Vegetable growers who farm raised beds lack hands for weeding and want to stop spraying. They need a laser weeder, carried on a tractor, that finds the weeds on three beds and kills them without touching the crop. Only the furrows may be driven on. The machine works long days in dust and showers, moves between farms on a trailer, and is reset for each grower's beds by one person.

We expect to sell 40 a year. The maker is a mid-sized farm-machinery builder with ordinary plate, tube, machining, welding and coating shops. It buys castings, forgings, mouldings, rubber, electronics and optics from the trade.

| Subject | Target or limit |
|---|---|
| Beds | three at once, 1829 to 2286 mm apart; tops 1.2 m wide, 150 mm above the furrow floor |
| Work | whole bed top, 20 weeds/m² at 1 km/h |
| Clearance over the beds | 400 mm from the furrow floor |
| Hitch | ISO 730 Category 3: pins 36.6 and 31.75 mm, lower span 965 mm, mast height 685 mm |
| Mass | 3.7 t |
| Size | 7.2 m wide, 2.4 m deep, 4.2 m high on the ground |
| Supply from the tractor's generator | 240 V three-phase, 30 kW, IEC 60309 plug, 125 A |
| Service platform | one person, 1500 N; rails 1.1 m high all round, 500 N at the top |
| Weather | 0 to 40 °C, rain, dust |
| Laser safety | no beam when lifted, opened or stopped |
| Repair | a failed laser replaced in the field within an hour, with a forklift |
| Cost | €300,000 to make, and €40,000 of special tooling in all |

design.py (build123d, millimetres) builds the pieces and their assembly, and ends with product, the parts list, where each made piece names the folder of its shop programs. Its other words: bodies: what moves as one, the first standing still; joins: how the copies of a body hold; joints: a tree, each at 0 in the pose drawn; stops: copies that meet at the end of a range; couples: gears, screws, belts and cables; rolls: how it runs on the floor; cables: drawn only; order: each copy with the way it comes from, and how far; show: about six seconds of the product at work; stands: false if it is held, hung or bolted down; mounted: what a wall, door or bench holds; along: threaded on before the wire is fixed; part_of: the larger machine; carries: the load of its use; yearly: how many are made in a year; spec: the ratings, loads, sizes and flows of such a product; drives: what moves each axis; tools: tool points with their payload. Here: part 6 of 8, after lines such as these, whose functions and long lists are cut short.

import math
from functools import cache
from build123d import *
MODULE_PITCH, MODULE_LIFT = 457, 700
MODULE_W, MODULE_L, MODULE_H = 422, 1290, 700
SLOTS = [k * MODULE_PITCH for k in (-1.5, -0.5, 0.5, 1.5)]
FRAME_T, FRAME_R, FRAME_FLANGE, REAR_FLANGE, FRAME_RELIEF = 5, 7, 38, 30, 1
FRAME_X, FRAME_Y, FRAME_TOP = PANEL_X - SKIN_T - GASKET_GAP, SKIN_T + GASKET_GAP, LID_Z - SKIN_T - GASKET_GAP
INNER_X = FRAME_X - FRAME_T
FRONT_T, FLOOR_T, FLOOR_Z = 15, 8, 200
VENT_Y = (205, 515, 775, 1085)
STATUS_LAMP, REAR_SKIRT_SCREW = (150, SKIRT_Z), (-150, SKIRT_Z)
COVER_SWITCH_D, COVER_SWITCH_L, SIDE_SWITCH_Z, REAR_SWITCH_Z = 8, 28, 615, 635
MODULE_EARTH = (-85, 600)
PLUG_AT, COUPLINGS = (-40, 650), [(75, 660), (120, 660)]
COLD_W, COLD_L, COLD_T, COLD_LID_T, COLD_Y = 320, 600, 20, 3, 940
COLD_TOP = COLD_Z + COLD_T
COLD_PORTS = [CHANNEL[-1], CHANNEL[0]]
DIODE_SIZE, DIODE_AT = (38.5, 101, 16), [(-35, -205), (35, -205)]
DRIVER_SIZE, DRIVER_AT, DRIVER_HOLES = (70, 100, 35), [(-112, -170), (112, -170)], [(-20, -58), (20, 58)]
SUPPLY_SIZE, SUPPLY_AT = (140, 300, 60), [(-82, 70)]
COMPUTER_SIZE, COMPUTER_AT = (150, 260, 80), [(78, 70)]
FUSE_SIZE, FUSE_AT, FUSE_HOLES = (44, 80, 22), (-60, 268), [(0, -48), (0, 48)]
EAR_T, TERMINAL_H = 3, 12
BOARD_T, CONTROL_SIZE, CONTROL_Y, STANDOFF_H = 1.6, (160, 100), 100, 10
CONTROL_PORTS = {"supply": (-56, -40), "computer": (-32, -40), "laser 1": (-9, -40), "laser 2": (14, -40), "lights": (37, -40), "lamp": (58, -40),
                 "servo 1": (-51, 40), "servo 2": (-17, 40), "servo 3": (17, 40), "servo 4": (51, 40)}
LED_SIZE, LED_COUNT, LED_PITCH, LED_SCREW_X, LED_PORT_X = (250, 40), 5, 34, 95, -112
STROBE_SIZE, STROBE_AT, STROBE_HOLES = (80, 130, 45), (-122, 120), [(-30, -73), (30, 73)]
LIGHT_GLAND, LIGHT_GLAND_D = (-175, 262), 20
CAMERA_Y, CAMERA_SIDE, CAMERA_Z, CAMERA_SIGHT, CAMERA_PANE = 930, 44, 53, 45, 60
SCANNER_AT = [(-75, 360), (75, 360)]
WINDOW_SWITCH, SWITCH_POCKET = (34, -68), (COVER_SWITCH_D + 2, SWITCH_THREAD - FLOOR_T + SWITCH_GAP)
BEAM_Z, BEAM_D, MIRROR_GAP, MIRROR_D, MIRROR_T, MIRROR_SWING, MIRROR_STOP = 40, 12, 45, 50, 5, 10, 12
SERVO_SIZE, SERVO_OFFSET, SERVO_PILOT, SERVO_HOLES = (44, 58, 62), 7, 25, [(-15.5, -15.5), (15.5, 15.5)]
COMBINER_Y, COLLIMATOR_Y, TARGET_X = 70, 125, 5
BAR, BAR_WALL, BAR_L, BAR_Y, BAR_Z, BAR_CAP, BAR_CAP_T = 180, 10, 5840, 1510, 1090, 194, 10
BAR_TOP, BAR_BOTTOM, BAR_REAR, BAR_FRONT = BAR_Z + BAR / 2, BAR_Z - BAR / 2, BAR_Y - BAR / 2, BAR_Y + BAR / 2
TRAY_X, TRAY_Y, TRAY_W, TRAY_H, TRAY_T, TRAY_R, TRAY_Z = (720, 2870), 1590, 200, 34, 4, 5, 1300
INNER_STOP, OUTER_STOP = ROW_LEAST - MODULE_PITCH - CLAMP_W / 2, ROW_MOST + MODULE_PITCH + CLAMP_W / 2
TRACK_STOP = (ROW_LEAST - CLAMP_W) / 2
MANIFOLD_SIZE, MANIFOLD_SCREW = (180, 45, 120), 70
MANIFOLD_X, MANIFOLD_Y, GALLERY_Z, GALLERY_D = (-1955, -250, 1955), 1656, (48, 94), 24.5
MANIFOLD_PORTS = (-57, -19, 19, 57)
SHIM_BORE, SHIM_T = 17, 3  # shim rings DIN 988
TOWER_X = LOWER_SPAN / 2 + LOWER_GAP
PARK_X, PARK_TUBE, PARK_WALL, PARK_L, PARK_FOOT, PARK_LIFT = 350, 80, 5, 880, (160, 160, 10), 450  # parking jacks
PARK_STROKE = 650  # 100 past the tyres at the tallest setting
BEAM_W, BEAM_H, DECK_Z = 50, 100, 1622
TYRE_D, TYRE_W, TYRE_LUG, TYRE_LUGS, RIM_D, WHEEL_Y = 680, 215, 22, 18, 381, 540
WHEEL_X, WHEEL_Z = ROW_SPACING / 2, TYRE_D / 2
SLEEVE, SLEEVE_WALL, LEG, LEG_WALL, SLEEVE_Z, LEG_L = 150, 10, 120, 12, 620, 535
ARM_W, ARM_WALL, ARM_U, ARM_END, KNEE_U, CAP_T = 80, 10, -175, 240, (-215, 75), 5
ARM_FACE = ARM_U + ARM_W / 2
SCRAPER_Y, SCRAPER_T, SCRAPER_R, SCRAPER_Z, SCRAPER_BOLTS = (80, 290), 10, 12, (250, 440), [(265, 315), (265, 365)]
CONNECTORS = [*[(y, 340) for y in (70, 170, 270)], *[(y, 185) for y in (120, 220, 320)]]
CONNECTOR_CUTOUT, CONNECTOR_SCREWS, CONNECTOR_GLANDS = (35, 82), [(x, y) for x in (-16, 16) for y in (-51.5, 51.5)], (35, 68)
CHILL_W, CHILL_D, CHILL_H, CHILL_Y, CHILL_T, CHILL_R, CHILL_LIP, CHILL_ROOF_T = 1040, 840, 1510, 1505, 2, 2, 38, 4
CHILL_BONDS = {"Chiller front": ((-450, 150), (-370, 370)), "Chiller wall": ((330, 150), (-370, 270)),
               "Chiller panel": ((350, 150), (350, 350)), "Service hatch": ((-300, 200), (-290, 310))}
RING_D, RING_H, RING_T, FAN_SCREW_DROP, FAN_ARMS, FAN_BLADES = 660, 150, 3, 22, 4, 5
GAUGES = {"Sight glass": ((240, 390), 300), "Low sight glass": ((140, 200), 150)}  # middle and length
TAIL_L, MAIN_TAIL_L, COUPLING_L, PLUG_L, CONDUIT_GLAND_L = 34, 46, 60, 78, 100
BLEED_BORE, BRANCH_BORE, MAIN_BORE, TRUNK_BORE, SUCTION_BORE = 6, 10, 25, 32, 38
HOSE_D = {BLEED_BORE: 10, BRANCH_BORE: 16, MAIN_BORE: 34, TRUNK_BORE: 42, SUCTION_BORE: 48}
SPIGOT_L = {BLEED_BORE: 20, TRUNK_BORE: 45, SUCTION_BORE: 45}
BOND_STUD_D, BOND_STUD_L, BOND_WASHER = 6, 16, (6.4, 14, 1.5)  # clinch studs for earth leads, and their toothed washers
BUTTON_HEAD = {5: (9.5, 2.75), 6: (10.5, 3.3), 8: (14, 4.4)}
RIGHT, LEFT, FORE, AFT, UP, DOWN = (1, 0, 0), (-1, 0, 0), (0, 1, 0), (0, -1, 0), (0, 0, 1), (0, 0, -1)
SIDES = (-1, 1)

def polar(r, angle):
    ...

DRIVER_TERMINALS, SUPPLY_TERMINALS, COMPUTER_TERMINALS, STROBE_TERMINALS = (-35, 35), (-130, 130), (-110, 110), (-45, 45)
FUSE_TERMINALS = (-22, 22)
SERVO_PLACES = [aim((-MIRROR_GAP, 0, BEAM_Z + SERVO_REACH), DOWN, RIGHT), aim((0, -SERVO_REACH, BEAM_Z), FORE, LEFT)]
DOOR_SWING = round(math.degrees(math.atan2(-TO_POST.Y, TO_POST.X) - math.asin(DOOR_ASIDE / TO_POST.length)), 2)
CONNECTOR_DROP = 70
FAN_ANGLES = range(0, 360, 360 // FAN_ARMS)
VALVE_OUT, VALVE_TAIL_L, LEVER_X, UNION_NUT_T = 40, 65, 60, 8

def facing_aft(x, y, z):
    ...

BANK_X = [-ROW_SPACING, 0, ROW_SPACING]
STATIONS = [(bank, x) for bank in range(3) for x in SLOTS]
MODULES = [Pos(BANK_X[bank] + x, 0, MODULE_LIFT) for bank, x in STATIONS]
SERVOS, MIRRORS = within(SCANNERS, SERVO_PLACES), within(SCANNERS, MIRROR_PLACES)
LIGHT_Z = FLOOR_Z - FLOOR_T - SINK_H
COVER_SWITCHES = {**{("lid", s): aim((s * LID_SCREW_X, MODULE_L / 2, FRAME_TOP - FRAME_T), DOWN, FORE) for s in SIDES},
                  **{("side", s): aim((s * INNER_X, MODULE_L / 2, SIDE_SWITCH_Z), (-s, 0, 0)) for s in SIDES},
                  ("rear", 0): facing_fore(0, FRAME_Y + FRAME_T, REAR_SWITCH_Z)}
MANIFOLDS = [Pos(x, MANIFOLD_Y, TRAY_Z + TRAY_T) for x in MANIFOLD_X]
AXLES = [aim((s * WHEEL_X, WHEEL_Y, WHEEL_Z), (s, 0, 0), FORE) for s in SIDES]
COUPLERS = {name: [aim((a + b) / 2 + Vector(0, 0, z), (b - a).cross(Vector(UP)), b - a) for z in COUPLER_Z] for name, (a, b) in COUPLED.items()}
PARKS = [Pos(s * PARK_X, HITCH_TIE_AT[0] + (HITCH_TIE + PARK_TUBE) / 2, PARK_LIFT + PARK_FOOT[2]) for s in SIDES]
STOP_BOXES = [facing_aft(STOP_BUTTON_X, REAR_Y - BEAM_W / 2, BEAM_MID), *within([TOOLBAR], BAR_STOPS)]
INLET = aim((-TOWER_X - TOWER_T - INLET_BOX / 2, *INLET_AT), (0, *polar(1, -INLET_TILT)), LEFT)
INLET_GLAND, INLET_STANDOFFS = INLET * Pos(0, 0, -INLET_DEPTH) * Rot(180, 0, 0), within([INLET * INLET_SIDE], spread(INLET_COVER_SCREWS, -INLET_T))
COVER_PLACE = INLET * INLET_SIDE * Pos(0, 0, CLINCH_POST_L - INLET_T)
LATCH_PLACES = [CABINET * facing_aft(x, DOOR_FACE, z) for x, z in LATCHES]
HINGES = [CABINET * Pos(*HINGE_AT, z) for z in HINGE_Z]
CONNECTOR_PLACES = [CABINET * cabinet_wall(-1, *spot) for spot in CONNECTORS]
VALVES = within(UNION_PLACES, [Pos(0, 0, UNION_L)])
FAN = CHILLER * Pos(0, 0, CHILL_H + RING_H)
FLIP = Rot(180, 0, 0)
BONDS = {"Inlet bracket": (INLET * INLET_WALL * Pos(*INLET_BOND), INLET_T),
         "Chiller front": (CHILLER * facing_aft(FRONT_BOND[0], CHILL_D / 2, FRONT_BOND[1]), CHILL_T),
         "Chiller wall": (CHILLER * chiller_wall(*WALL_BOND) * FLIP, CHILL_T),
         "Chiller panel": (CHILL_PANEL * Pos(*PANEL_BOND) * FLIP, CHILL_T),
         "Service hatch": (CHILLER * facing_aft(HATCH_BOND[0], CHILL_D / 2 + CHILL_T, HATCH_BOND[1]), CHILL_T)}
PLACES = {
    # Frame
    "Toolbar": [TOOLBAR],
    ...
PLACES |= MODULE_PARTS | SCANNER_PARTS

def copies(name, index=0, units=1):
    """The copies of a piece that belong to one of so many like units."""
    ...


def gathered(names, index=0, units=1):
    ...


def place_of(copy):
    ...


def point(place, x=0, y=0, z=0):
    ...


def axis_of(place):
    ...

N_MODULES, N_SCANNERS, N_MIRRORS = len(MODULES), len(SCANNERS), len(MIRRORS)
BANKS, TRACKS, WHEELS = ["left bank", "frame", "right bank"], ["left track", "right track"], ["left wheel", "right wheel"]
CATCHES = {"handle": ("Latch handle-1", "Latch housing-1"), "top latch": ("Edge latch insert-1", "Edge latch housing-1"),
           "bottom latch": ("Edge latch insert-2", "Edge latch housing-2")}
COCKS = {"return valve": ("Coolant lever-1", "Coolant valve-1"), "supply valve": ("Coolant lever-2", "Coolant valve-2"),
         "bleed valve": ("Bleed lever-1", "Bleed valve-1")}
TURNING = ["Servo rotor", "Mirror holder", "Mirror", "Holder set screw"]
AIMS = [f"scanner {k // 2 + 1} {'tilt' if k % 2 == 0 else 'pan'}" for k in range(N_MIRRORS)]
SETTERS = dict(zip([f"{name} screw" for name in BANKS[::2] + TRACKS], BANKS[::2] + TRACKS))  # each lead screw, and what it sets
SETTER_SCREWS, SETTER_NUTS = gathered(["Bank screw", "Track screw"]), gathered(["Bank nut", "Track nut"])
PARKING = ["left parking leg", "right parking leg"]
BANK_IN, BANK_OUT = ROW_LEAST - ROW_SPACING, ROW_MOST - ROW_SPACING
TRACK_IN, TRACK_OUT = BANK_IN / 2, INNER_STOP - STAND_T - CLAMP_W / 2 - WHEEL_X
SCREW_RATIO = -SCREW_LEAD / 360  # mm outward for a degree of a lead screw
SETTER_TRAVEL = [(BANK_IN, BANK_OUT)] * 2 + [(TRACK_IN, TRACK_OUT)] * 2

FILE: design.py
def mirror_range(k):
    """The controller keeps every beam 15 clear of wheel arm, tyre and scraper, which run in the furrow, past the bed's edge.
    It works the limits out from the row spacing that is entered, and checks this against the arms in the cameras' view; these are for the spacing drawn."""
    x, _, z = MIRRORS[k].position
    margin, inboard = BEAM_D / 2 + 15, abs(x) < WHEEL_X
    edges = [(ARM_U - ARM_W / 2, WHEEL_Z - SLEEVE / 2)] if inboard else [(TYRE_W / 2, 0), (-ARM_FACE, SCRAPER_Z[0])]
    beam = min(math.degrees(math.atan2(abs(WHEEL_X + u - abs(x)) - margin, z - height)) for u, height in edges)
    limit = min(MIRROR_SWING, math.floor(beam) / 2) if k % 2 else MIRROR_SWING
    return [-MIRROR_SWING, limit] if (x > 0) == inboard else [-limit, MIRROR_SWING]


def hinge(name, on, place, **more):
    return {"name": name, "type": "hinge", "on": on, "moves": name, "at": point(place), "axis": axis_of(place), **more}


# Banks and wheel legs are wound along the greased toolbar with the machine lifted and their clamp bolts slack: a bank takes 12 kN, or 60 N m
# on its screw's hexagon. The bolts are listed tight
JOINTS = [
    *[{"name": BANKS[bank], "type": "slide", "on": "frame", "moves": BANKS[bank], "at": [BANK_X[bank], BAR_Y, BAR_Z], "axis": [bank - 1, 0, 0],
       "range": [BANK_IN, BANK_OUT], "holds_by": [copies("Lower bank clamp", bank, 3)[0], "Toolbar-1"]} for bank in (0, 2)],
    *[{"name": name, "type": "slide", "on": "frame", "moves": name, "at": [side * WHEEL_X, BAR_Y, BAR_Z], "axis": [side, 0, 0],
       "range": [TRACK_IN, TRACK_OUT], "holds_by": [copies("Leg clamp", k, 2)[1], "Toolbar-1"]} for k, (name, side) in enumerate(zip(TRACKS, SIDES))],
    *[hinge(name, "frame", place_of(screw), range=[round(end / SCREW_RATIO) for end in travel[::-1]])
      for name, screw, travel in zip(SETTERS, SETTER_SCREWS, SETTER_TRAVEL)],
    *[{"name": name, "type": "slide", "on": "frame", "moves": name, "at": point(PARKS[k], z=PARK_L / 4), "axis": DOWN, "range": [0, PARK_STROKE],
       "holds_by": gathered(["Parking leg", "Parking jack"], k, 2)} for k, name in enumerate(PARKING)],
    *[hinge(name, track, place) for name, track, place in zip(WHEELS, TRACKS, PLACES["Tyre"])],
    hinge("fan", "frame", FAN * FLIP),  # clockwise from above, it draws through the condenser and blows upward
    hinge("door", "frame", HINGES[1] * FLIP, range=[0, DOOR_SWING], after=dict.fromkeys(CATCHES, 90), holds_by="hand"),
    *[hinge(name, "door", place * FLIP, range=[0, 90], holds_by=list(pair)) for (name, pair), place in zip(CATCHES.items(), LATCH_PLACES)],
    *[hinge(name, "frame", place * Pos(LEVER_X, 0, VALVE_OUT), range=[0, 90], holds_by=list(pair)) for (name, pair), place in zip(COCKS.items(), VALVES)],
    *[hinge(name, BANKS[STATIONS[k // 4][0]], MIRRORS[k], range=mirror_range(k)) for k, name in enumerate(AIMS)],
]

COUPLES = [{"follows": slide, "drive": name, "ratio": SCREW_RATIO, "between": [nut, screw]}
           for (name, slide), nut, screw in zip(SETTERS.items(), SETTER_NUTS, SETTER_SCREWS)]


def stand_at(x):
    return next(copy for copy in gathered(["Left stand", "Right stand"]) if math.isclose(place_of(copy).position.X, x))


STOPS = [
    *[{"joint": BANKS[bank], "at": at, "between": [copies("Upper bank clamp", bank, 3)[::bank - 1][k], stand_at((bank - 1) * x)]}
      for bank in (0, 2) for k, (at, x) in enumerate([(BANK_IN, INNER_STOP), (BANK_OUT, OUTER_STOP)])],
    *[{"joint": name, "at": at, "between": [copies("Leg clamp", k, 2)[1], stand_at(side * x)]}
      for k, (name, side) in enumerate(zip(TRACKS, SIDES)) for at, x in [(TRACK_IN, TRACK_STOP), (TRACK_OUT, INNER_STOP)]],
    {"joint": "door", "at": DOOR_SWING, "between": ["Door-1", "Door holder-1"]},
]

DRIVES = [
    *[{"joint": name, "by": gathered(["Servo case", "Servo rotor"], k, N_MIRRORS), "rated": 0.12, "peak": 0.4, "speed": 1800} for k, name in enumerate(AIMS)],
    {"joint": "fan", "by": ["Fan motor-1", "Fan rotor-1"], "rated": 4.5, "peak": 9, "speed": 8100},
]


# ---------------------------------------------------------------- Joins

def pairs(name, onto, how):
    """Each copy of name with the copy of onto that it belongs to."""
    many, few = copies(name), copies(onto)
    return [[copy, few[k * len(few) // len(many)], how] for k, copy in enumerate(many)]


def welded(*seams):
    return [join for name, onto in seams for join in pairs(name, onto, "weld")]


FRAME_STANDOFFS = ["Side standoff", "Lifting standoff", "Blind standoff"]
RING_OF_BEAMS = ["Left beam-1", "Rear beam-1", "Walk beam-1", "Walk end beam-1", "Tower side-2", "Right beam-1", "Front beam-1", "Left beam-1"]
BREAKERS = sorted(gathered(["Chiller breaker", "Branch breaker"]), key=lambda copy: place_of(copy).position.X)
RAIL_DEVICES = {**dict.fromkeys(gathered(["Safety relay", "Control fuses", "Control supply", "Network switch", "Main computer", "Router", "Dish supply"]), 1),
                **dict.fromkeys(BREAKERS, 2), "Terminal strip-1": 3}

JOINS = [
    # MAG welds in steel
    *welded(*[(name, "Toolbar") for name in ("Toolbar cap", "Tower side", "Lower lug", "Tower web", "Left stand", "Right stand", "Screw lug")],
            ("Lower lug", "Hitch tie"), ("Clevis spacer", "Lower lug"), ("Clevis spacer", "Tower side"), ("Parking jack", "Hitch tie"),
            ("Tower side", "Tower web"), ("Top lug", "Tower web"), ("Top lug", "Front beam"), ("Manifold shelf", "Tower web"),
            ("Cross beam", "Left beam"), ("Cross beam", "Right beam"), ("Right beam", "Rear beam"), ("Walk cross beam", "Right beam"),
            ("Walk cross beam", "Walk beam"), ("Deck plate", "Left beam"), ("Deck plate", "Right beam"), ("Inlet bracket", "Tower side"),
            ("Inlet hood", "Inlet bracket"), ("Inlet hood", "Tower side"), ("Inlet floor", "Inlet bracket"), ("Inlet floor", "Inlet hood"),
            ("Conduit stay", "Tower side"),
            ("Hanger", "Carrier beam"), ("Upper bank clamp", "Carrier beam"), ("Rear rung", "Rear hoop"), ("Side rung", "Side hoop"),
            ("Knee plate", "Knee"), ("Knee plate", "Wheel arm"), ("Knee cap", "Knee"),
            ("Wheel arm", "Knee"), ("Arm cap", "Wheel arm"), ("Arm bush", "Wheel arm"), ("Spindle", "Wheel arm"),
            ("Height pin", "Pin flag"), ("Scraper blade", "Scraper frame"), ("Antenna arm", "Mast clamp")),
    *[[nut, plate, "weld"] for nut, plate in zip(SETTER_NUTS, [copies("Upper bank clamp")[0], copies("Upper bank clamp")[-1], *copies("Leg clamp")[1::2]])],
    *[[leg, plate, "weld"] for leg, plate in zip(copies("Leg"), copies("Knee plate")[1::2])],
    *[[a, b, "weld"] for a, b in zip(RING_OF_BEAMS, RING_OF_BEAMS[1:])],
    ["Tower side-1", "Left beam-1", "weld"], ["Deck plate-1", "Front beam-1", "weld"],
    *[[plate, "Cross beam-2", "weld"] for plate in gathered(["Top lug", "Tower web", "Deck plate"])],
    *[[socket, beam, "weld"] for socket, beam in zip(copies("Rail socket"), ["Rear beam-1"] * 3 + ["Walk beam-1"] * 2 + ["Left beam-1"] * 2 + ["Walk end beam-1"] * 2)],
    *[[bush, gathered(["Rail socket", "Mast socket"])[k // 2], "weld"] for k, bush in enumerate(copies("Socket bush"))],
    *[[eye, rail, "weld"] for eye, rail in zip(copies("Rope eye"), ["Rope post-1"] * 2 + ["Rear hoop-1"] * 2)],
    *[[a, b, "weld"] for k in (1, 2) for a, b in [(f"Leg sleeve-{k}", f"Leg clamp-{2 * k - 1}"), (f"Jack lug-{2 * k - 1}", f"Leg-{k}"), (f"Jack lug-{2 * k}", f"Leg sleeve-{k}")]],
    # TIG and projection welds in the sheet casings
    *welded(*[(name, "Cabinet shell") for name in ("Cabinet floor", "Cabinet roof", "Panel boss", "Hinge pin half", "Side keeper", "Mast socket", "Floor bar",
                                                   "Conduit clip")],
            ("Top keeper", "Cabinet roof"), ("Bottom keeper", "Cabinet floor"), ("Door boss", "Door"),
            ("Eye strap", "Cabinet roof"), ("Hinge eye half", "Door"), ("Door stile", "Door"), ("Door rail", "Door"),
            ("Floor bar", "Cabinet floor"), ("Chiller end", "Chiller roof"), ("Chiller front", "Chiller roof"), ("Fan ring", "Chiller roof"),
            ("Roof rim", "Chiller roof"), ("Casing link", "Chiller roof"), ("Weld nut", "Chiller base")),
    # TIG welds in aluminium
    *welded(("Side frame", "Floor"), ("Rear frame", "Floor"), ("Front plate", "Floor"), ("Bulkhead", "Floor"), ("Side frame", "Rear frame"),
            ("Side frame", "Front plate"), ("Handle strap", "Handle"), ("Dish arm", "Dish plate")),
    *pairs("Cold plate lid", "Cold plate", "braze"),
    # Optics are bonded with silicone
    *pairs("Mirror", "Mirror holder", "glue"), *pairs("Combiner", "Combiner frame", "glue"), *pairs("Camera filter", "Target camera", "glue"),
    *pairs("Scanner window", "Window cassette", "glue"), *pairs("Camera window", "Floor", "glue"), *pairs("Light cover", "Light board", "glue"),
    # The door seal and the gaskets are self-adhesive; the pole ring is set with retaining compound
    *pairs("Door stile", "Door seal", "glue"), *pairs("Door rail", "Door seal", "glue"), *pairs("Encoder ring", "Hub", "glue"),
    *pairs("Side gasket", "Side frame", "glue"), *pairs("Rear gasket", "Rear frame", "glue"), *pairs("Side frame", "Lid gasket", "glue"),
    *pairs("Inlet gasket", "Inlet bracket", "glue"),
    *pairs("Bearing cup", "Hub", "press"), *pairs("Hub seal", "Hub", "press"), *pairs("Base dowel", "Scanner base", "press"),
    *pairs("Diamond pin", "Scanner base", "press"), *pairs("Pocket pull", "Chiller wall", "snap"),
    *pairs("Mast clamp", "Mast", "clamp"), *[["Busbar-1", breaker, "clamp"] for breaker in BREAKERS[1:]],
    *pairs("Pendant magnet", "Front beam", "magnet"),
    # Self-clinching nuts, standoffs and studs hold by the sheet that flows into their undercut, and are listed as pressed
    *[join for nut, sheet in [("Connector nut", "Cabinet shell"), ("Shell nut", "Cabinet shell"), ("Hatch nut", "Chiller front"),
                              ("Grille nut", "Chiller panel"), ("Sight glass nut", "Chiller wall"), ("Switchgear nut", "Mounting panel"),
                              ("Earth nut", "Cabinet floor"), ("Rear standoff", "Rear frame"), ("Inlet standoff", "Inlet bracket"), ("Wall nut", "Chiller wall"),
                              *[(standoff, "Side frame") for standoff in FRAME_STANDOFFS]] for join in pairs(nut, sheet, "press")],
    *[[nut, end, "press"] for k, end in enumerate(["Chiller front-1", "Chiller end-1"]) for nut in copies("Chiller panel nut", k, 2)],
    *[[stud, f"{sheet}-1", "press"] for stud, sheet in zip(copies("Bond stud"), BONDS)],
    *[[device, f"Din rail-{rail}", "clamp"] for device, rail in RAIL_DEVICES.items()],
    *[[clip, pin, "clamp"] for clip, pin in zip(copies("Linchpin"), gathered(["Lower pin", "Top pin"]))],
    *[[clip, socket, "clamp"] for clip, socket in zip(copies("Rail pin"), gathered(["Rail socket", "Mast socket"]))],
]


# ---------------------------------------------------------------- Order of assembly

def put(what, way=None, travel=60):
    """One step; without a way, the first copy of a group."""
    what = [what] if isinstance(what, str) else list(what)
    return [{"put": what, "from": list(way), "travel": travel} if way else {"put": what}]


def fit(what, travel=60, back=False):
    """Each copy goes in along its own axis; those that come the same way share a step."""
    ways = {}
    for copy in copies(what) if isinstance(what, str) else what:
        ways.setdefault(tuple(-v if back else v for v in axis_of(place_of(copy))), []).append(copy)
    return [step for way, names in ways.items() for step in put(names, way, travel)]


def aside(name, steps, way, travel):
    return [{"group": name, "steps": steps}, *put(f"@{name}", way, travel)]


def bond(sheet):
    """The steps that press a bonding stud into its sheet, and those that put on its washer and nut."""
    stud, washer, nut = gathered(["Bond stud", "Bond washer", "Bond nut"], list(BONDS).index(sheet), len(BONDS))
    return fit([stud], 20, back=True), fit([washer], 20) + fit([nut], 20)


def scanner_steps(n):
    def own(name):
        return copies(name, n, N_SCANNERS)

    bracket = put(own("Servo bracket"))
    for k in (2 * n, 2 * n + 1):
        case, rotor, holder, mirror, grub = gathered(["Servo case", *TURNING], k, N_MIRRORS)
        out = axis_of(MIRRORS[k])
        bracket += put([case, rotor], out, 40) + fit(copies("Servo screw", k, N_MIRRORS), 20)
    for k in (2 * n, 2 * n + 1):
        holder, mirror, grub = gathered(TURNING[1:], k, N_MIRRORS)
        bracket += aside(f"mirror {k + 1}", put(holder) + fit([mirror], 20), axis_of(SERVOS[k]), 30) + fit([grub], 15)
    return [*put(own("Scanner base")), *put(own("Base dowel") + own("Diamond pin"), DOWN, 20), *put(own("Optic post") + own("Beam dump"), UP),
            *aside(f"combiner {n + 1}", put(own("Combiner frame")) + fit(own("Combiner"), 20), UP, 60), *fit(own("Post screw"), 25),
            *fit(own("Collimator"), 50), *aside(f"target camera {n + 1}", put(own("Target camera")) + fit(own("Camera filter"), 10), RIGHT, 50),
            *fit(own("Post set screw"), 15),
            *aside(f"servo bracket {n + 1}", bracket, UP, 80), *fit(own("Servo bracket screw"), 25)]


def module_steps(m):
    def own(*names):
        return gathered(names, m, N_MODULES)

    def studded(name, k, standoffs, way):
        """A frame has its standoffs pressed in before it is welded."""
        pressed = fit(gathered(standoffs, k, len(PLACES[name])), 15, back=True)
        return aside(f"{name.lower()} {k + 1}", put(f"{name}-{k + 1}") + pressed, way, 60)

    panels = own("Side panel")
    windows = [step for n in (2 * m + 1, 2 * m + 2) for step in
               aside(f"window {n}", put(f"Window cassette-{n}") + put(f"Scanner window-{n}", DOWN, 20) + put(f"Window seal-{n}", UP, 20), DOWN, 200)]
    chassis = [*put(own("Floor")), *put(own("Bulkhead"), UP), *studded("Rear frame", m, ["Rear standoff"], AFT), *put(own("Front plate"), FORE),
               *studded("Side frame", 2 * m, FRAME_STANDOFFS, LEFT), *studded("Side frame", 2 * m + 1, FRAME_STANDOFFS, RIGHT)]
    lights = [*put(own("Light sink", "Camera window"), DOWN, 200), *fit(own("Light board"), 160), *fit(own("Light cover"), 160), *fit(own("Light screw"), 200)]
    camera = [*put(own("Camera bracket")), *put(own("Prediction camera"), AFT), *fit(own("Camera screw"), 20)]
    cold_plate = [*put(own("Cold plate")), *put(own("Cold plate lid"), DOWN)]
    scanners = [{"group": f"scanner {2 * m + 1}", "steps": scanner_steps(2 * m)}, {"put": [f"@scanner {2 * m + 1}"], "path": [[0, 0, 15], [40, 0, 0], [0, 0, 505]]},
                *aside(f"scanner {2 * m + 2}", scanner_steps(2 * m + 1), UP, 520)]
    handles = [step for k in (2 * m, 2 * m + 1) for step in
               aside(f"handle {k + 1}", put(f"Handle-{k + 1}") + put(f"Handle strap-{k + 1}", UP, 70), UP, 60)]
    switches = [{"put": [switch], "path": [list(40 * Plane(at).z_dir), [-side * 80, 0, 0] if side else [0, 40, 0], [0, 0, 200]]}
                for switch, ((_, side), at) in zip(own("Cover switch"), COVER_SWITCHES.items())]
    return [*chassis, *fit(own("Breather"), 200), *lights,
            *fit(own("Module plug", "Coupling", "Status lamp", "Module earth screw", "Light gland", "Hook stud", "Skirt screw")),
            *switches, *fit(own("Standoff", "Strobe driver", "Window switch"), 510),
            *put(own("Control board"), UP, 500), *fit(own("Board screw", "Strobe screw"), 510), *scanners, *aside(f"camera {m + 1}", camera, UP, 500),
            *fit(own("Scanner screw", "Bracket screw"), 30), *aside(f"cold plate {m + 1}", cold_plate, UP, 330), *fit(own("Cold plate screw", "Cold plate tail"), 40),
            *put(own("Diode laser", "Laser driver", "Module supply", "Computer", "Fuse block"), UP, 300), *fit(own("Diode screw", "Unit screw"), 20),
            *windows, *fit(own("Cassette screw"), 20), *fit(own("Side gasket", "Lid gasket", "Rear gasket"), 20),
            *put(panels[0], LEFT), *put(panels[1], RIGHT), *put(own("Lid"), UP), *fit(own("Skin screw"), 15),
            *put(own("Rear panel"), AFT), *fit(own("Rear panel screw"), 15),
            *handles, *fit(own("Handle screw"), 15)]


def frame_steps():
    beams = [step for beam in gathered(["Left beam", "Right beam", "Front beam", "Cross beam", "Rear beam", "Walk cross beam", "Walk end beam", "Walk beam"])
             for step in put(beam, UP, 700)]
    (stud, nut), out = bond("Inlet bracket"), axis_of(COVER_PLACE)
    box = [*put("Inlet bracket-1"), *fit("Inlet standoff", 15, back=True), *stud, *put("Inlet hood-1", axis_of(INLET_GLAND), 220),
           *put("Inlet floor-1", axis_of(INLET * facing_aft(0, 0, 0)), 30)]
    inlet = [*put(["Inlet flange-1", "Inlet shroud-1"], axis_of(INLET), 100), *fit("Inlet screw"), *fit("Inlet gland"),
             {"put": ["Inlet gland nut-1"], "path": [[50 * v for v in axis_of(INLET)], [200 * v for v in out]]}, *nut,
             *fit("Inlet gasket", 20), *fit("Inlet cover"), *fit("Inlet cover screw", 20)]
    return [*put("Toolbar-1"), *fit("Toolbar cap"), *put(copies("Screw lug"), UP), *put(gathered(["Left stand", "Right stand"]), AFT, 300),
            *put(copies("Lower lug"), FORE, 500), *put(gathered(["Hitch tie", "Clevis spacer"]), DOWN, 300), *put(copies("Tower side"), FORE, 500),
            *put("Tower web-1", UP, 1150), *put(gathered(["Top lug", "Manifold shelf"]), FORE, 400), *beams, *put("Deck plate-1", UP, 600),
            *aside("terminal box", box, LEFT, 60), *put("Conduit stay-1", LEFT), *put(copies("Rail socket"), UP, 150), *fit(copies("Socket bush")[:-2], 20),
            *[step for k in (0, 1) for step in put(gathered(["Parking jack", "Parking leg"], k, 2), FORE, 300)],
            *fit(gathered(["Lower pin", "Top pin"]), 150, back=True), *fit("Linchpin", 55),
            *inlet, *fit("Emission lamp"),
            *[step for k in range(len(STOP_BOXES)) for step in fit(gathered(["Stop box", "Stop button"], k, len(STOP_BOXES)))],
            *fit(gathered(["Stop box screw", "Frame earth screw"]), 30),
            *aside("pendant", put(gathered(["Cab pendant", "Cab stop button"])) + fit("Pendant magnet", 20), FORE, 60)]


def wheel_steps(k):
    def own(*names):
        return gathered(names, k, 2)

    out, inward = axis_of(AXLES[k]), axis_of(AXLES[k] * FLIP)
    (lower, upper), (leg_lug, sleeve_lug), jack_nuts = own("Leg clamp"), own("Jack lug"), own("Jack nut")
    inner, outer = zip(own("Bearing cone"), own("Bearing cup"))
    sleeve = [*put(lower), *put(own("Leg sleeve"), DOWN), *put(sleeve_lug, AFT)]
    hub = [*put(own("Hub")), *put(inner, inward), *put(own("Hub seal", "Encoder ring"), inward), *put(outer, out, 80)]
    leg = [*put(own("Knee")), *put(own("Wheel arm"), AFT), *fit(own("Knee cap", "Arm cap")), *put(own("Knee plate")[0], DOWN), *put(own("Knee plate")[1], UP),
           *put(own("Leg"), UP), *put(leg_lug, AFT), *put(own("Spindle"), out, 120), *fit(own("Arm bush"), 90),
           {"put": own("Height switch"), "path": [[0, 0, 15], [0, -400, 0]]},
           *fit(own("Encoder head"), 250), *fit(own("Encoder screw"), 20), *aside(f"hub {k + 1}", hub, out, 150), *fit(own("Spindle washer")), *fit(own("Spindle nut")),
           *fit(own("Hub cap")), *fit(own("Hub cap screw"), 20), *put(own("Rim", "Tyre"), out, 250), *fit(own("Wheel bolt"), 120),
           *aside(f"scraper {k + 1}", put(own("Scraper frame")) + put(own("Scraper blade"), UP), AFT, 200), *fit(own("Scraper bolt"), 100),
           *aside(f"sleeve {k + 1}", sleeve, UP, 350),
           *aside(f"height pins {k + 1}", put(own("Pin flag")) + fit(own("Height pin"), 20), RIGHT, 180), *fit(own("Flag bolt"), 30),
           *fit(own("Pinch nut"), 30), *fit(own("Pinch screw"), 40),
           *aside(f"jack {k + 1}", put(own("Jack screw")) + put(jack_nuts[1], DOWN, 180) + put(jack_nuts[2], UP, 80), AFT, 60),
           *put(jack_nuts[0], DOWN, 140), *put(jack_nuts[3], UP, 40)]
    return [*aside(f"wheel leg {k + 1}", leg, FORE, 300), *aside(f"leg clamp {k + 1}", put(upper) + put(own("Track nut"), UP), UP, 60),
            *fit(copies("Clamp bolt", 6 + k, 8), 270), *fit(copies("Clamp nut", 6 + k, 8), 40)]


def carrier_steps(bank):
    def own(*names):
        return gathered(names, bank, 3)

    carrier = [*put(own("Carrier beam")), *put(own("Upper bank clamp"), UP), *put(own("Hanger"), AFT)]
    carrier += put(copies("Bank nut", bank // 2, 2), UP) if BANK_X[bank] else []
    return [*aside(f"carrier {bank + 1}", carrier, AFT, 400), *put(own("Lower bank clamp"), DOWN),
            *fit(copies("Clamp bolt", bank, 4), 270), *fit(copies("Clamp nut", bank, 4), 40)]


def manifold_steps(k):
    ends = [copy for copy in gathered(["Main tail", "Gallery plug"]) if abs(place_of(copy).position.X - MANIFOLD_X[k]) < MANIFOLD_SIZE[0]]
    return [*put(f"Manifold-{k + 1}"), *fit(copies("Branch tail", k, 3) + ends, 20)]


def cabinet_steps():
    door = [*put("Door-1"), *put(copies("Door stile"), FORE), *put(copies("Door rail"), FORE), *put(copies("Hinge eye half"), LEFT), *put("Door seal-1", FORE),
            *fit("Door boss"), *fit("Door earth bolt"), *[step for pair in CATCHES.values() for step in put(pair, AFT)], *fit("Latch nut"),
            *put(copies("Latch cam"), FORE), *fit("Cam screw", 20)]
    panel = [*put("Mounting panel-1"), *fit("Switchgear nut", 15), *fit(gathered(["Main breaker", "Contactor", "Din rail"])), *fit("Switchgear screw", 20),
             *[step for device in RAIL_DEVICES for step in put(device, RIGHT, 900)], *put("Busbar-1", UP, 30)]
    dish = [*put("Dish plate-1"), *put("Dish arm-1", LEFT)]
    arms = [step for k in (2, 1) for step in aside(f"antenna arm {k}", put(f"Antenna arm-{k}") + put(f"Mast clamp-{k}", DOWN), UP, 260)]
    mast = [*put("Mast-1"), *arms, *fit(gathered(["GNSS antenna", "Cellular antenna"]), 40), *fit("Antenna nut", 30)]
    return [*put("Cabinet floor-1"), *fit(gathered(["Floor bar", "Earth nut"])), *fit("Bottom keeper"), *put("Cabinet shell-1", UP), *fit("Panel boss"),
            *put("Side keeper-1", UP, 900), *aside("roof", put("Cabinet roof-1") + fit("Top keeper") + fit("Eye strap"), UP, 120),
            *put(gathered(["Hinge pin half", "Conduit clip"]), LEFT), *put("Mast socket-1", RIGHT), *fit(copies("Socket bush")[-2:], 20),
            *fit(gathered(["Connector nut", "Shell nut"]), 200),
            *fit(["Earth screw-1", *copies("Cabinet eye")]),
            *[{"put": [nut], "path": [[0, 0, -60], [-100 * side, 0, 0], [0, -400, 0]]} for nut, side in zip(copies("Cabinet eye nut"), SIDES)],
            *fit(gathered(["Connector", "Signal plug", "Conduit gland", "Floor gland", "Cable boot"]) + copies("Wall gland")[:-1]),
            *fit("Connector screw", 20), *fit(gathered(["Conduit nut", "Cable boot nut"]) + copies("Wall gland nut")[:-1], 200),
            *put(gathered(["Outlet", "Outlet ring", "Outlet plug"]), LEFT), *fit("Outlet screw", 20), *put(["Cooler-1", "Cooler filter-1"], RIGHT),
            {"put": copies("Cooler screw"), "path": [[-60, 0, 0], [0, -350, 0]]},
            *aside("switch panel", panel, AFT, 450), *fit("Panel bolt", 30), *aside("dish", dish, LEFT, 60), *fit("Dish plate screw", 20), *fit("Dish"), *fit("Dish screw", 20),
            *aside("mast", mast, UP, 150), *fit(copies("Rail pin")[-1:]), *fit(copies("Socket screw")[-2:], 20),
            {"group": "door", "steps": door}, {"put": ["@door"], "path": [[0, 0, 26], [0, -100, 0]]}, *fit("Lift stop"), *fit("Lift stop screw", 30)]


def past_blades(nut, angle):
    """A fan nut comes up through the open casing, between two blades."""
    pitch = 360 // FAN_BLADES
    across = Vector(*polar(RING_D / 2 - 80, (angle // pitch + 0.5) * pitch)) - Vector(*polar(RING_D / 2 - 20, angle))
    return {"put": [nut], "path": [[*polar(-20, angle), 0], list(across), [0, 0, -CHILL_H - RING_H]]}


def chiller_steps():
    (front_stud, front_nut), wall, panel, hatch = (bond(sheet) for sheet in CHILL_BONDS)
    pipe_side = [*put("Chiller wall-1"), *fit(gathered(["Sight glass nut", "Wall nut"]), 15), *wall[0], *wall[1], *fit("Pocket pull", 30)]
    casing = [*put("Chiller roof-1"), *put(gathered(["Chiller end", "Chiller front"]), DOWN), *put(gathered(["Fan ring", "Roof rim", "Casing link"]), UP, 100),
              *fit("Chiller eye"), *fit("Chiller eye nut"), *fit(gathered(["Chiller panel nut", "Hatch nut"]), 15), *front_stud, *front_nut,
              *aside("pipe side", pipe_side, LEFT, 60), *fit(copies("Chiller panel screw", 0, 2) + copies("Wall screw"), 15),
              *fit(gathered(["Union", "Bleed union", "Chiller gland", *GAUGES, "Roof grommet", "Wall grommet"]) + copies("Wall gland")[-1:], 80),
              *fit(["Filler neck-1", "Filler cap-1"]),
              *fit(gathered(["Union nut", "Bleed union nut", "Chiller gland nut", "Filler nut", "Sight glass screw"]) + copies("Wall gland nut")[-1:], 80),
              *fit("Flow switch", 80),
              *[step for k in (0, 1) for step in put(gathered(["Coolant valve", "Coolant lever"], k, 2), LEFT)], *put(["Bleed valve-1", "Bleed lever-1"], LEFT),
              *put(["Fan motor-1", "Fan rotor-1"], UP, 150), *fit("Fan screw", 20),
              *[past_blades(nut, angle) for nut, angle in zip(copies("Fan nut"), FAN_ANGLES)]]
    compressor = [*put("Compressor-1"), *fit("Compressor pad", 20), *fit("Compressor rebound pad", 20), *fit("Compressor sleeve", 50)]
    return [*put("Chiller base-1"), *fit("Weld nut"), *aside("compressor", compressor, UP, 60), *fit("Compressor bolt"),
            *fit(gathered(["Pump", "Tank", "Plate exchanger", "Chiller controller", "Condenser", "Bypass valve"])),
            *fit(gathered(["Chiller unit screw", "Chiller earth screw", "Condenser stay", "Pressure switch", "Temperature probe"]), 20),
            *aside("chiller casing", casing, UP, 1500), *fit(gathered(["Casing screw", "Stay screw"]), 20),
            *aside("hatch", put("Service hatch-1") + hatch[0] + hatch[1], FORE, 60), *fit("Hatch screw", 15),
            *aside("condenser side", put("Chiller panel-1") + fit("Grille nut", 15) + panel[0] + panel[1], RIGHT, 60),
            *fit(copies("Chiller panel screw", 1, 2), 15), *fit(["Upper grille-1", "Lower grille-1"]), *fit("Grille screw", 15)]


def from_under_deck(name):
    """Those ahead of the toolbar come in from the front."""
    front = [copy for copy in copies(name) if place_of(copy).position.Y > BAR_FRONT]
    return [*fit([copy for copy in copies(name) if copy not in front], 165), {"put": front, "path": [[0, 0, -165], [0, 400, 0]]}]


def rail_steps():
    post = [*put("Rope post-1"), *put(copies("Rope eye", 0, 2), RIGHT), *fit("Door holder")]
    rear = [*put("Rear hoop-1"), *put(copies("Rear rung", 0, 3), DOWN, 1050), *put(copies("Rope eye", 1, 2), LEFT)]
    left = [*put("Rear hoop-2"), *put(copies("Rear rung", 1, 3), DOWN, 1050)]
    front = [*put("Rear hoop-3"), *put(copies("Rear rung", 2, 3), DOWN, 1050)]
    side = [*put("Side hoop-1"), *put(copies("Side rung"), DOWN, 1050)]
    return [*put(["Rear tread-1", "Side tread-1"], UP), *fit("Tread screw", 25), *aside("rope post", post, UP, 150),
            *aside("rear rail", rear, UP, 150), *aside("side rail", side, UP, 150), *aside("left rail", left, UP, 150),
            *aside("front rail", front, UP, 150),
            *fit(copies("Rail pin")[:-1]), *fit(copies("Socket screw")[:-2], 20),
            *[{"put": [half], "path": [[120 * v for v in axis_of(place_of(half))], [0, 0, 1000]]} for half in gathered(COUPLERS)],
            *fit("Coupler bolt", 40), *fit("Coupler nut", 20)]


ORDER = [
    *frame_steps(),
    *[step for k in (0, 1) for step in wheel_steps(k)],
    *[step for bank in range(3) for step in carrier_steps(bank)],
    *fit("Track screw", 520), *fit("Bank screw", 820), *fit("Thrust shim", 40 + SHIM_T), *fit("Thrust washer", 40), *fit("Thrust nut", 40),
    *put(["Left tray-1", "Right tray-1"], UP), *fit("Tray screw", 20),
    *[step for k in (0, 2) for step in aside(f"manifold {k + 1}", manifold_steps(k), UP, 350)],
    {"group": "manifold 2", "steps": manifold_steps(1)}, {"put": ["@manifold 2"], "path": [[0, 100, 0], [0, 0, -380], [-MANIFOLD_X[1], 0, 0], [0, 400, 0]]},
    *fit("Manifold screw", 100),
    *put(copies("Pad"), UP), *aside("chiller", chiller_steps(), UP, 600), *aside("cabinet", cabinet_steps(), AFT, 500),
    *from_under_deck("Rebound pad"), *from_under_deck("Pad sleeve"), *from_under_deck("Deck bolt"), *fit("Link bolt", 30),
    *put(copies("Buffer"), FORE, 150), *fit("Buffer washer"), *fit("Buffer bolt"),
    *[step for m in range(N_MODULES) for step in [
        {"group": f"module {m + 1}", "steps": module_steps(m)}, {"put": [f"@module {m + 1}"], "path": [[0, 0, 32], [0, -1400, 0]]},
        *fit(copies("Module bolt", m, N_MODULES), 30)]],
    *put(copies("Tie channel"), UP), *fit("Tie screw", 20),
    *rail_steps(),
]

# ---------------------------------------------------------------- Cables and hoses

BLACK_LEAD, RED_LEAD, DATA_LEAD, EARTH_LEAD, FIBRE, HOSE, PIPE = "black rubber", "red plastic", "blue plastic", "green plastic", "yellow plastic", "#26282b rubber", "copper"
BEND = 3.6  # least bend radius, in diameters
HYBRID_D, ROPE_D, PORT_H = 16, 9, 6
BLEED_D, BRANCH_D, MAIN_D, TRUNK_D, SUCTION_D = (HOSE_D[bore] for bore in (BLEED_BORE, BRANCH_BORE, MAIN_BORE, TRUNK_BORE, SUCTION_BORE))
# A branch hose's arch rises with its span, which leaves each 100 or more to spare at the widest and the narrowest row spacing
ARCH_H, ARCH_GAIN, ARCH_STAGGER = 175, 0.04, 20
# Return and supply pass outboard of the conduit: down to the left tray, and down to the way through the tower
MAIN_FALLS, MAIN_DROPS = [(-800, 1625, 1630), (-840, 1690, 1640)], [(-750, MANIFOLD_Y, 1540), (-705, MANIFOLD_Y, 1620)]


def lead(d, finish, corners, place=Location(), body="frame", then=None, sweep=1):
    """A run through corners, each rounded; then = (corner, body) where it passes over to another body."""
    spots = [(place * Pos(*corner)).position for corner in corners]
    ways = [(b - a).normalized() for a, b in zip(spots, spots[1:])]
    wanted = [0, *[sweep * BEND * d * math.tan(math.radians(u.get_angle(v)) / 2) for u, v in zip(ways, ways[1:])], 0]
    room = [min(1, (b - a).length / max(s + t, 1)) for a, b, s, t in zip(spots, spots[1:], wanted, wanted[1:])]
    stations = [(0, spots[0], ways[0])]
    for k in range(1, len(spots) - 1):
        reach = wanted[k] * min(room[k - 1], room[k])
        stations += [(k, spots[k] - ways[k - 1] * reach, ways[k - 1]), (k, spots[k] + ways[k] * reach, ways[k])]
    stations.append((len(spots) - 1, spots[-1], ways[-1]))
    kept = [now for now, after in zip(stations, stations[1:]) if now[0] == 0 or (after[1] - now[1]).length > 1] + stations[-1:]
    kept = kept[:1] + [station for station in kept[1:] if (station[1] - spots[0]).length > 1]
    return {"d": d, "finish": finish, "through": [[then[1] if then and k >= then[0] else body, [round(v, 2) for v in at], [round(v, 4) for v in way]] for k, at, way in kept]}


def bridge(start, end, z, *between):
    """Up from one terminal, across at height z, and down on to another."""
    return [start, *[(x, y, z) for x, y, *_ in (start, *between, end)], end]


def spigot_tip(port):
    root, way, size = port
    return tuple(Vector(*root) + Vector(way) * SPIGOT_L[size])


def stud_tip(sheet, frame=Location(), beyond=0):
    return point(frame.inverse() * BONDS[sheet][0], z=BOND_STUD_L + beyond)

def module_leads(m):
    def terminal(at, size, along, x):
        return at[0] + x, COLD_Y + at[1] + along, COLD_TOP + size[2] + TERMINAL_H

    def supply(end, x):
        return terminal(SUPPLY_AT[0], SUPPLY_SIZE, SUPPLY_TERMINALS[end], x)

    def computer(end, x):
        return terminal(COMPUTER_AT[0], COMPUTER_SIZE, COMPUTER_TERMINALS[end], x)

    def port(name, x=0):
        return CONTROL_PORTS[name][0] + x, CONTROL_Y + CONTROL_PORTS[name][1], FLOOR_Z + STANDOFF_H + BOARD_T + PORT_H

    def strobe(end, x):
        return STROBE_AT[0] + x, STROBE_AT[1] + STROBE_TERMINALS[end], FLOOR_Z + STROBE_SIZE[2] + TERMINAL_H

    def fuse(end, y):
        return FUSE_AT[0] + FUSE_TERMINALS[end], COLD_Y + FUSE_AT[1] + y, COLD_TOP + FUSE_SIZE[2] + TERMINAL_H

    def interlock(n, x):
        return terminal(DRIVER_AT[n], DRIVER_SIZE, DRIVER_TERMINALS[0], x)

    (plug_x, plug_z), plug_y, loom_z, under_z = PLUG_AT, MODULE_L - FRONT_T - 8, FRAME_TOP - 50, LIGHT_Z - 40
    mains, network, camera_top = supply(1, 30), computer(1, -40), FLOOR_Z + CAMERA_Z + 70
    (gland_x, gland_y), earth = LIGHT_GLAND, (MODULE_EARTH[0], MODULE_L - FRONT_T - BUTTON_HEAD[5][1], MODULE_EARTH[1])
    runs = [(9, BLACK_LEAD, [(plug_x - 5, plug_y, plug_z), (plug_x - 5, mains[1], plug_z), (*mains[:2], plug_z - 100), mains]),
            (5, DATA_LEAD, [(plug_x + 6, plug_y, plug_z), (plug_x + 6, plug_y - 60, plug_z), (*network[:2], plug_z), network]),
            (4, EARTH_LEAD, [(plug_x, plug_y, plug_z - 7), (plug_x, plug_y - 35, plug_z - 7), (earth[0], plug_y - 35, earth[2]), earth]),
            (10, BLACK_LEAD, bridge(supply(0, 10), fuse(0, 0), loom_z - 90)),
            (6, BLACK_LEAD, bridge(fuse(1, 11), computer(1, -58), loom_z - 110)),
            (6, BLACK_LEAD, bridge(supply(0, -20), port("supply"), loom_z, (-150, 700), (-150, 200))),
            (5, DATA_LEAD, bridge(computer(0, -30), port("computer"), loom_z, (-140, 700), (-140, 200))),
            (5, DATA_LEAD, [(0, CAMERA_Y, camera_top), (0, CAMERA_Y, camera_top + 30), (INNER_X - 20, CAMERA_Y, camera_top + 30),
                            *bridge((INNER_X - 20, CAMERA_Y, camera_top + 30), computer(0, 55), loom_z - 110)[1:]]),
            (5, BLACK_LEAD, bridge(fuse(1, 4), strobe(0, -25), loom_z - 25, (STROBE_AT[0] - 25, 1100))),
            (3, BLACK_LEAD, bridge(port("lights"), strobe(0, 25), FLOOR_Z + 90, (CONTROL_PORTS["lights"][0], 30), (STROBE_AT[0] + 25, 30))),
            (3, BLACK_LEAD, [*bridge(port("lamp"), (gland_x, gland_y, STATUS_LAMP[1]), FLOOR_Z + 120), (gland_x, 90, STATUS_LAMP[1]),
                             (STATUS_LAMP[0], 90, STATUS_LAMP[1]), (STATUS_LAMP[0], FRAME_Y + FRAME_T + 18, STATUS_LAMP[1])]),
            (4, RED_LEAD, [*bridge(strobe(0, 12), (0, 590, FLOOR_Z + 100), FLOOR_Z + 245), (0, CAMERA_Y - 70, FLOOR_Z + 100),
                           *bridge((0, CAMERA_Y - 70, FLOOR_Z + 100), (0, CAMERA_Y - 4, camera_top), camera_top + 30)[1:]])]
    # The interlock runs from the plug through all five cover switches and both window switches to both laser drivers
    ends = {name: point(at, z=COVER_SWITCH_L) for name, at in COVER_SWITCHES.items()}
    for s, (sx, sy) in zip(SIDES, SCANNER_AT):
        lid, wall, rear = ends["lid", s], ends["side", s], ends["rear", 0]
        x, y, z = sx + WINDOW_SWITCH[0], sy + WINDOW_SWITCH[1], FLOOR_Z + COVER_SWITCH_L
        runs += [(4, RED_LEAD, [lid, (*lid[:2], lid[2] - 25), (s * 125, lid[1], lid[2] - 25), (s * 125, *wall[1:]), wall]),
                 (4, RED_LEAD, [wall, (s * 120, *wall[1:]), (x, y + 2, wall[2]), (x, y + 2, z)]),
                 (4, RED_LEAD, [(x, y - 2, z), (x, y - 2, rear[2]), (0, 120, rear[2]), rear])]
    runs += [(4, RED_LEAD, [(plug_x, plug_y, plug_z + 7), (plug_x, 1000, plug_z + 7), (*ends["lid", 1][:2], loom_z - 15), ends["lid", 1]]),
             (4, RED_LEAD, bridge(ends["lid", -1], interlock(0, -3), loom_z - 15)),
             (4, RED_LEAD, bridge(interlock(0, 3), interlock(1, 0), loom_z - 140))]
    # The lights' leads keep to the left skirt, outside the beams' sweep
    for k, y in enumerate(VENT_Y):
        u, v = polar(4, 90 * k + 45)
        x, lane_z = gland_x + u, LIGHT_Z + 5 * k - 5
        runs.append((4, BLACK_LEAD, [*bridge(strobe(1, 14 * k - 28), (x, gland_y + v, lane_z), FLOOR_Z + 85 + 6 * k), (x, y, lane_z),
                                     (x, y, under_z), (LED_PORT_X, y, under_z), (LED_PORT_X, y, LIGHT_Z - BOARD_T)]))
    for (x, z), (u, v) in zip(COUPLINGS, COLD_PORTS):
        tail = (u, COLD_Y + v, COLD_TOP + TAIL_L)
        runs.append((BRANCH_D, HOSE, [(x, MODULE_L - FRONT_T - 20, z), (x, tail[1], z), (x, tail[1], z - 90), (*tail[:2], tail[2] + 40), tail]))
    for n, side in enumerate(SIDES):
        def driver(end, x):
            return terminal(DRIVER_AT[n], DRIVER_SIZE, DRIVER_TERMINALS[end], x)

        (dx, dy), (sx, sy) = DIODE_AT[n], SCANNER_AT[n]
        pins_y, fibre_y, diode_z, beam_z = COLD_Y + dy + DIODE_SIZE[1] / 2 + 10, COLD_Y + dy - DIODE_SIZE[1] / 2 - 20, COLD_TOP + 9, FLOOR_Z + BEAM_Z
        tilt, pan = (point(Pos(sx, sy, FLOOR_Z) * place, 0, 25, -SERVO_SIZE[2] - 6) for place in SERVO_PLACES)
        pan_port, collimator_y = port(f"servo {2 * n + 2}"), sy + COLLIMATOR_Y + 56
        runs += [(8, BLACK_LEAD, bridge(fuse(1, -3 - 8 * n), driver(0, side * 14), loom_z - 70 + 20 * n)),
                 (3, DATA_LEAD, bridge((dx, COLD_Y + dy + 35, COLD_TOP + DIODE_SIZE[2]), driver(1, side * 16), COLD_TOP + 95)),
                 (4, RED_LEAD, bridge(strobe(0, 12 * n - 12), (sx + TARGET_X + 23, sy + COMBINER_Y + 4, beam_z + 23), FLOOR_Z + 225 + 10 * n)),
                 (4, DATA_LEAD, bridge(port(f"laser {n + 1}"), driver(0, -side * 14), loom_z - 20, (side * 130, 200))),
                 *[(4, colour, [*bridge(driver(1, -side * 12 + s * 8), (dx + s * 9.5, pins_y + 35, diode_z), COLD_TOP + 72 + side * s * 5), (dx + s * 9.5, pins_y, diode_z)])
                   for s, colour in zip(SIDES, (BLACK_LEAD, RED_LEAD))],
                 (5, BLACK_LEAD, bridge(port(f"servo {2 * n + 1}"), tilt, tilt[2] + 40)),
                 (5, BLACK_LEAD, [pan_port, (*pan_port[:2], pan[2]), (pan[0], pan[1] - 35, pan[2]), pan]),
                 (4, DATA_LEAD, bridge((sx + TARGET_X + 23, sy + COMBINER_Y, beam_z + 23), computer(0, 25 * n), loom_z - 50)),
                 (3, FIBRE, [(dx - 5, fibre_y, diode_z), (dx - 5, 600, diode_z), (sx - MIRROR_GAP, 600, beam_z), (sx - MIRROR_GAP, collimator_y, beam_z)])]
    return [lead(d, finish, corners, MODULES[m], BANKS[STATIONS[m][0]], sweep=4.5 if finish == FIBRE else 1) for d, finish, corners in runs]


def feeders(m):
    """A module's hybrid cable from the cabinet, and its two hoses from the manifold; the arches take up the bank's travel."""
    bank, slot = STATIONS[m][0], SLOTS.index(STATIONS[m][1])
    side, middle = bank - 1, MODULES[m].position.X
    rank = sorted(range(len(CONNECTORS)), key=lambda k: -CONNECTORS[k][0])
    level, column = 2 * bank + slot // 2, slot % 2
    gland = point(CONNECTOR_PLACES[rank[level]], 0, -CONNECTOR_DROP, CONNECTOR_GLANDS[column])
    lane_x, lane_z = -TOWER_X - 60 - 20 * column, DECK_Z + 78 - 18 * level
    x, y, z = middle + PLUG_AT[0], MODULE_L + PLUG_L, MODULE_LIFT + PLUG_AT[1]
    corners = [gland, (*gland[:2], lane_z), (gland[0], 1050, lane_z), (lane_x, 1140, lane_z)]
    if side:
        tray_y, tray_z = TRAY_Y - 20 - 20 * (slot if side > 0 else 3 - slot), TRAY_Z + TRAY_T + 15
        corners += ([(lane_x, 1380, lane_z), (lane_x - 30, tray_y, 1420 - 18 * slot)] if side < 0 else
                    [(lane_x, 1220, lane_z), (lane_x, 1385 + 18 * slot, 1440), (TOWER_X + 70, 1385 + 18 * slot, 1440), (TRAY_X[0] + 30, tray_y, 1400)])
        corners += [(side * (TRAY_X[0] + 130), tray_y, tray_z), (x - side * 290, tray_y, tray_z)]
        corners += [(x - side * 240, tray_y, z + 170), (x - side * 40, y + 150, z + 170)]
    else:
        corners += [(lane_x, 1330, lane_z), (lane_x, 1450, z + 40 - 18 * slot)] if slot else [(lane_x, 1450, lane_z), (x, 1450, z + 130)]
    corners += [(x, y + 150 if side else 1450, z), (x, y, z)]
    runs = [lead(HYBRID_D, BLACK_LEAD, corners, then=(len(corners) - 2, BANKS[bank]))]
    for gallery, (u, v) in zip(GALLERY_Z, COUPLINGS):
        tail = point(MANIFOLDS[bank], MANIFOLD_PORTS[slot], -MANIFOLD_SIZE[1] / 2 - TAIL_L, gallery)
        end = (middle + u, MODULE_L + COUPLING_L, MODULE_LIFT + v)
        near = tail[1] - 60 - ARCH_STAGGER * ((gallery == GALLERY_Z[0]) + 2 * (slot in (1, 2)))
        far, apex = end[1] + 60, tail[2] + ARCH_H + ARCH_GAIN * abs(end[0] - tail[0])
        arch = [(tail[0], near, apex), (end[0], far, apex)]
        corners = [tail, (tail[0], near if side else far, tail[2]), *arch * abs(side), (end[0], far, end[2]), end]
        runs.append(lead(BRANCH_D, HOSE, corners, then=(len(corners) - 2, BANKS[bank])))
    return runs
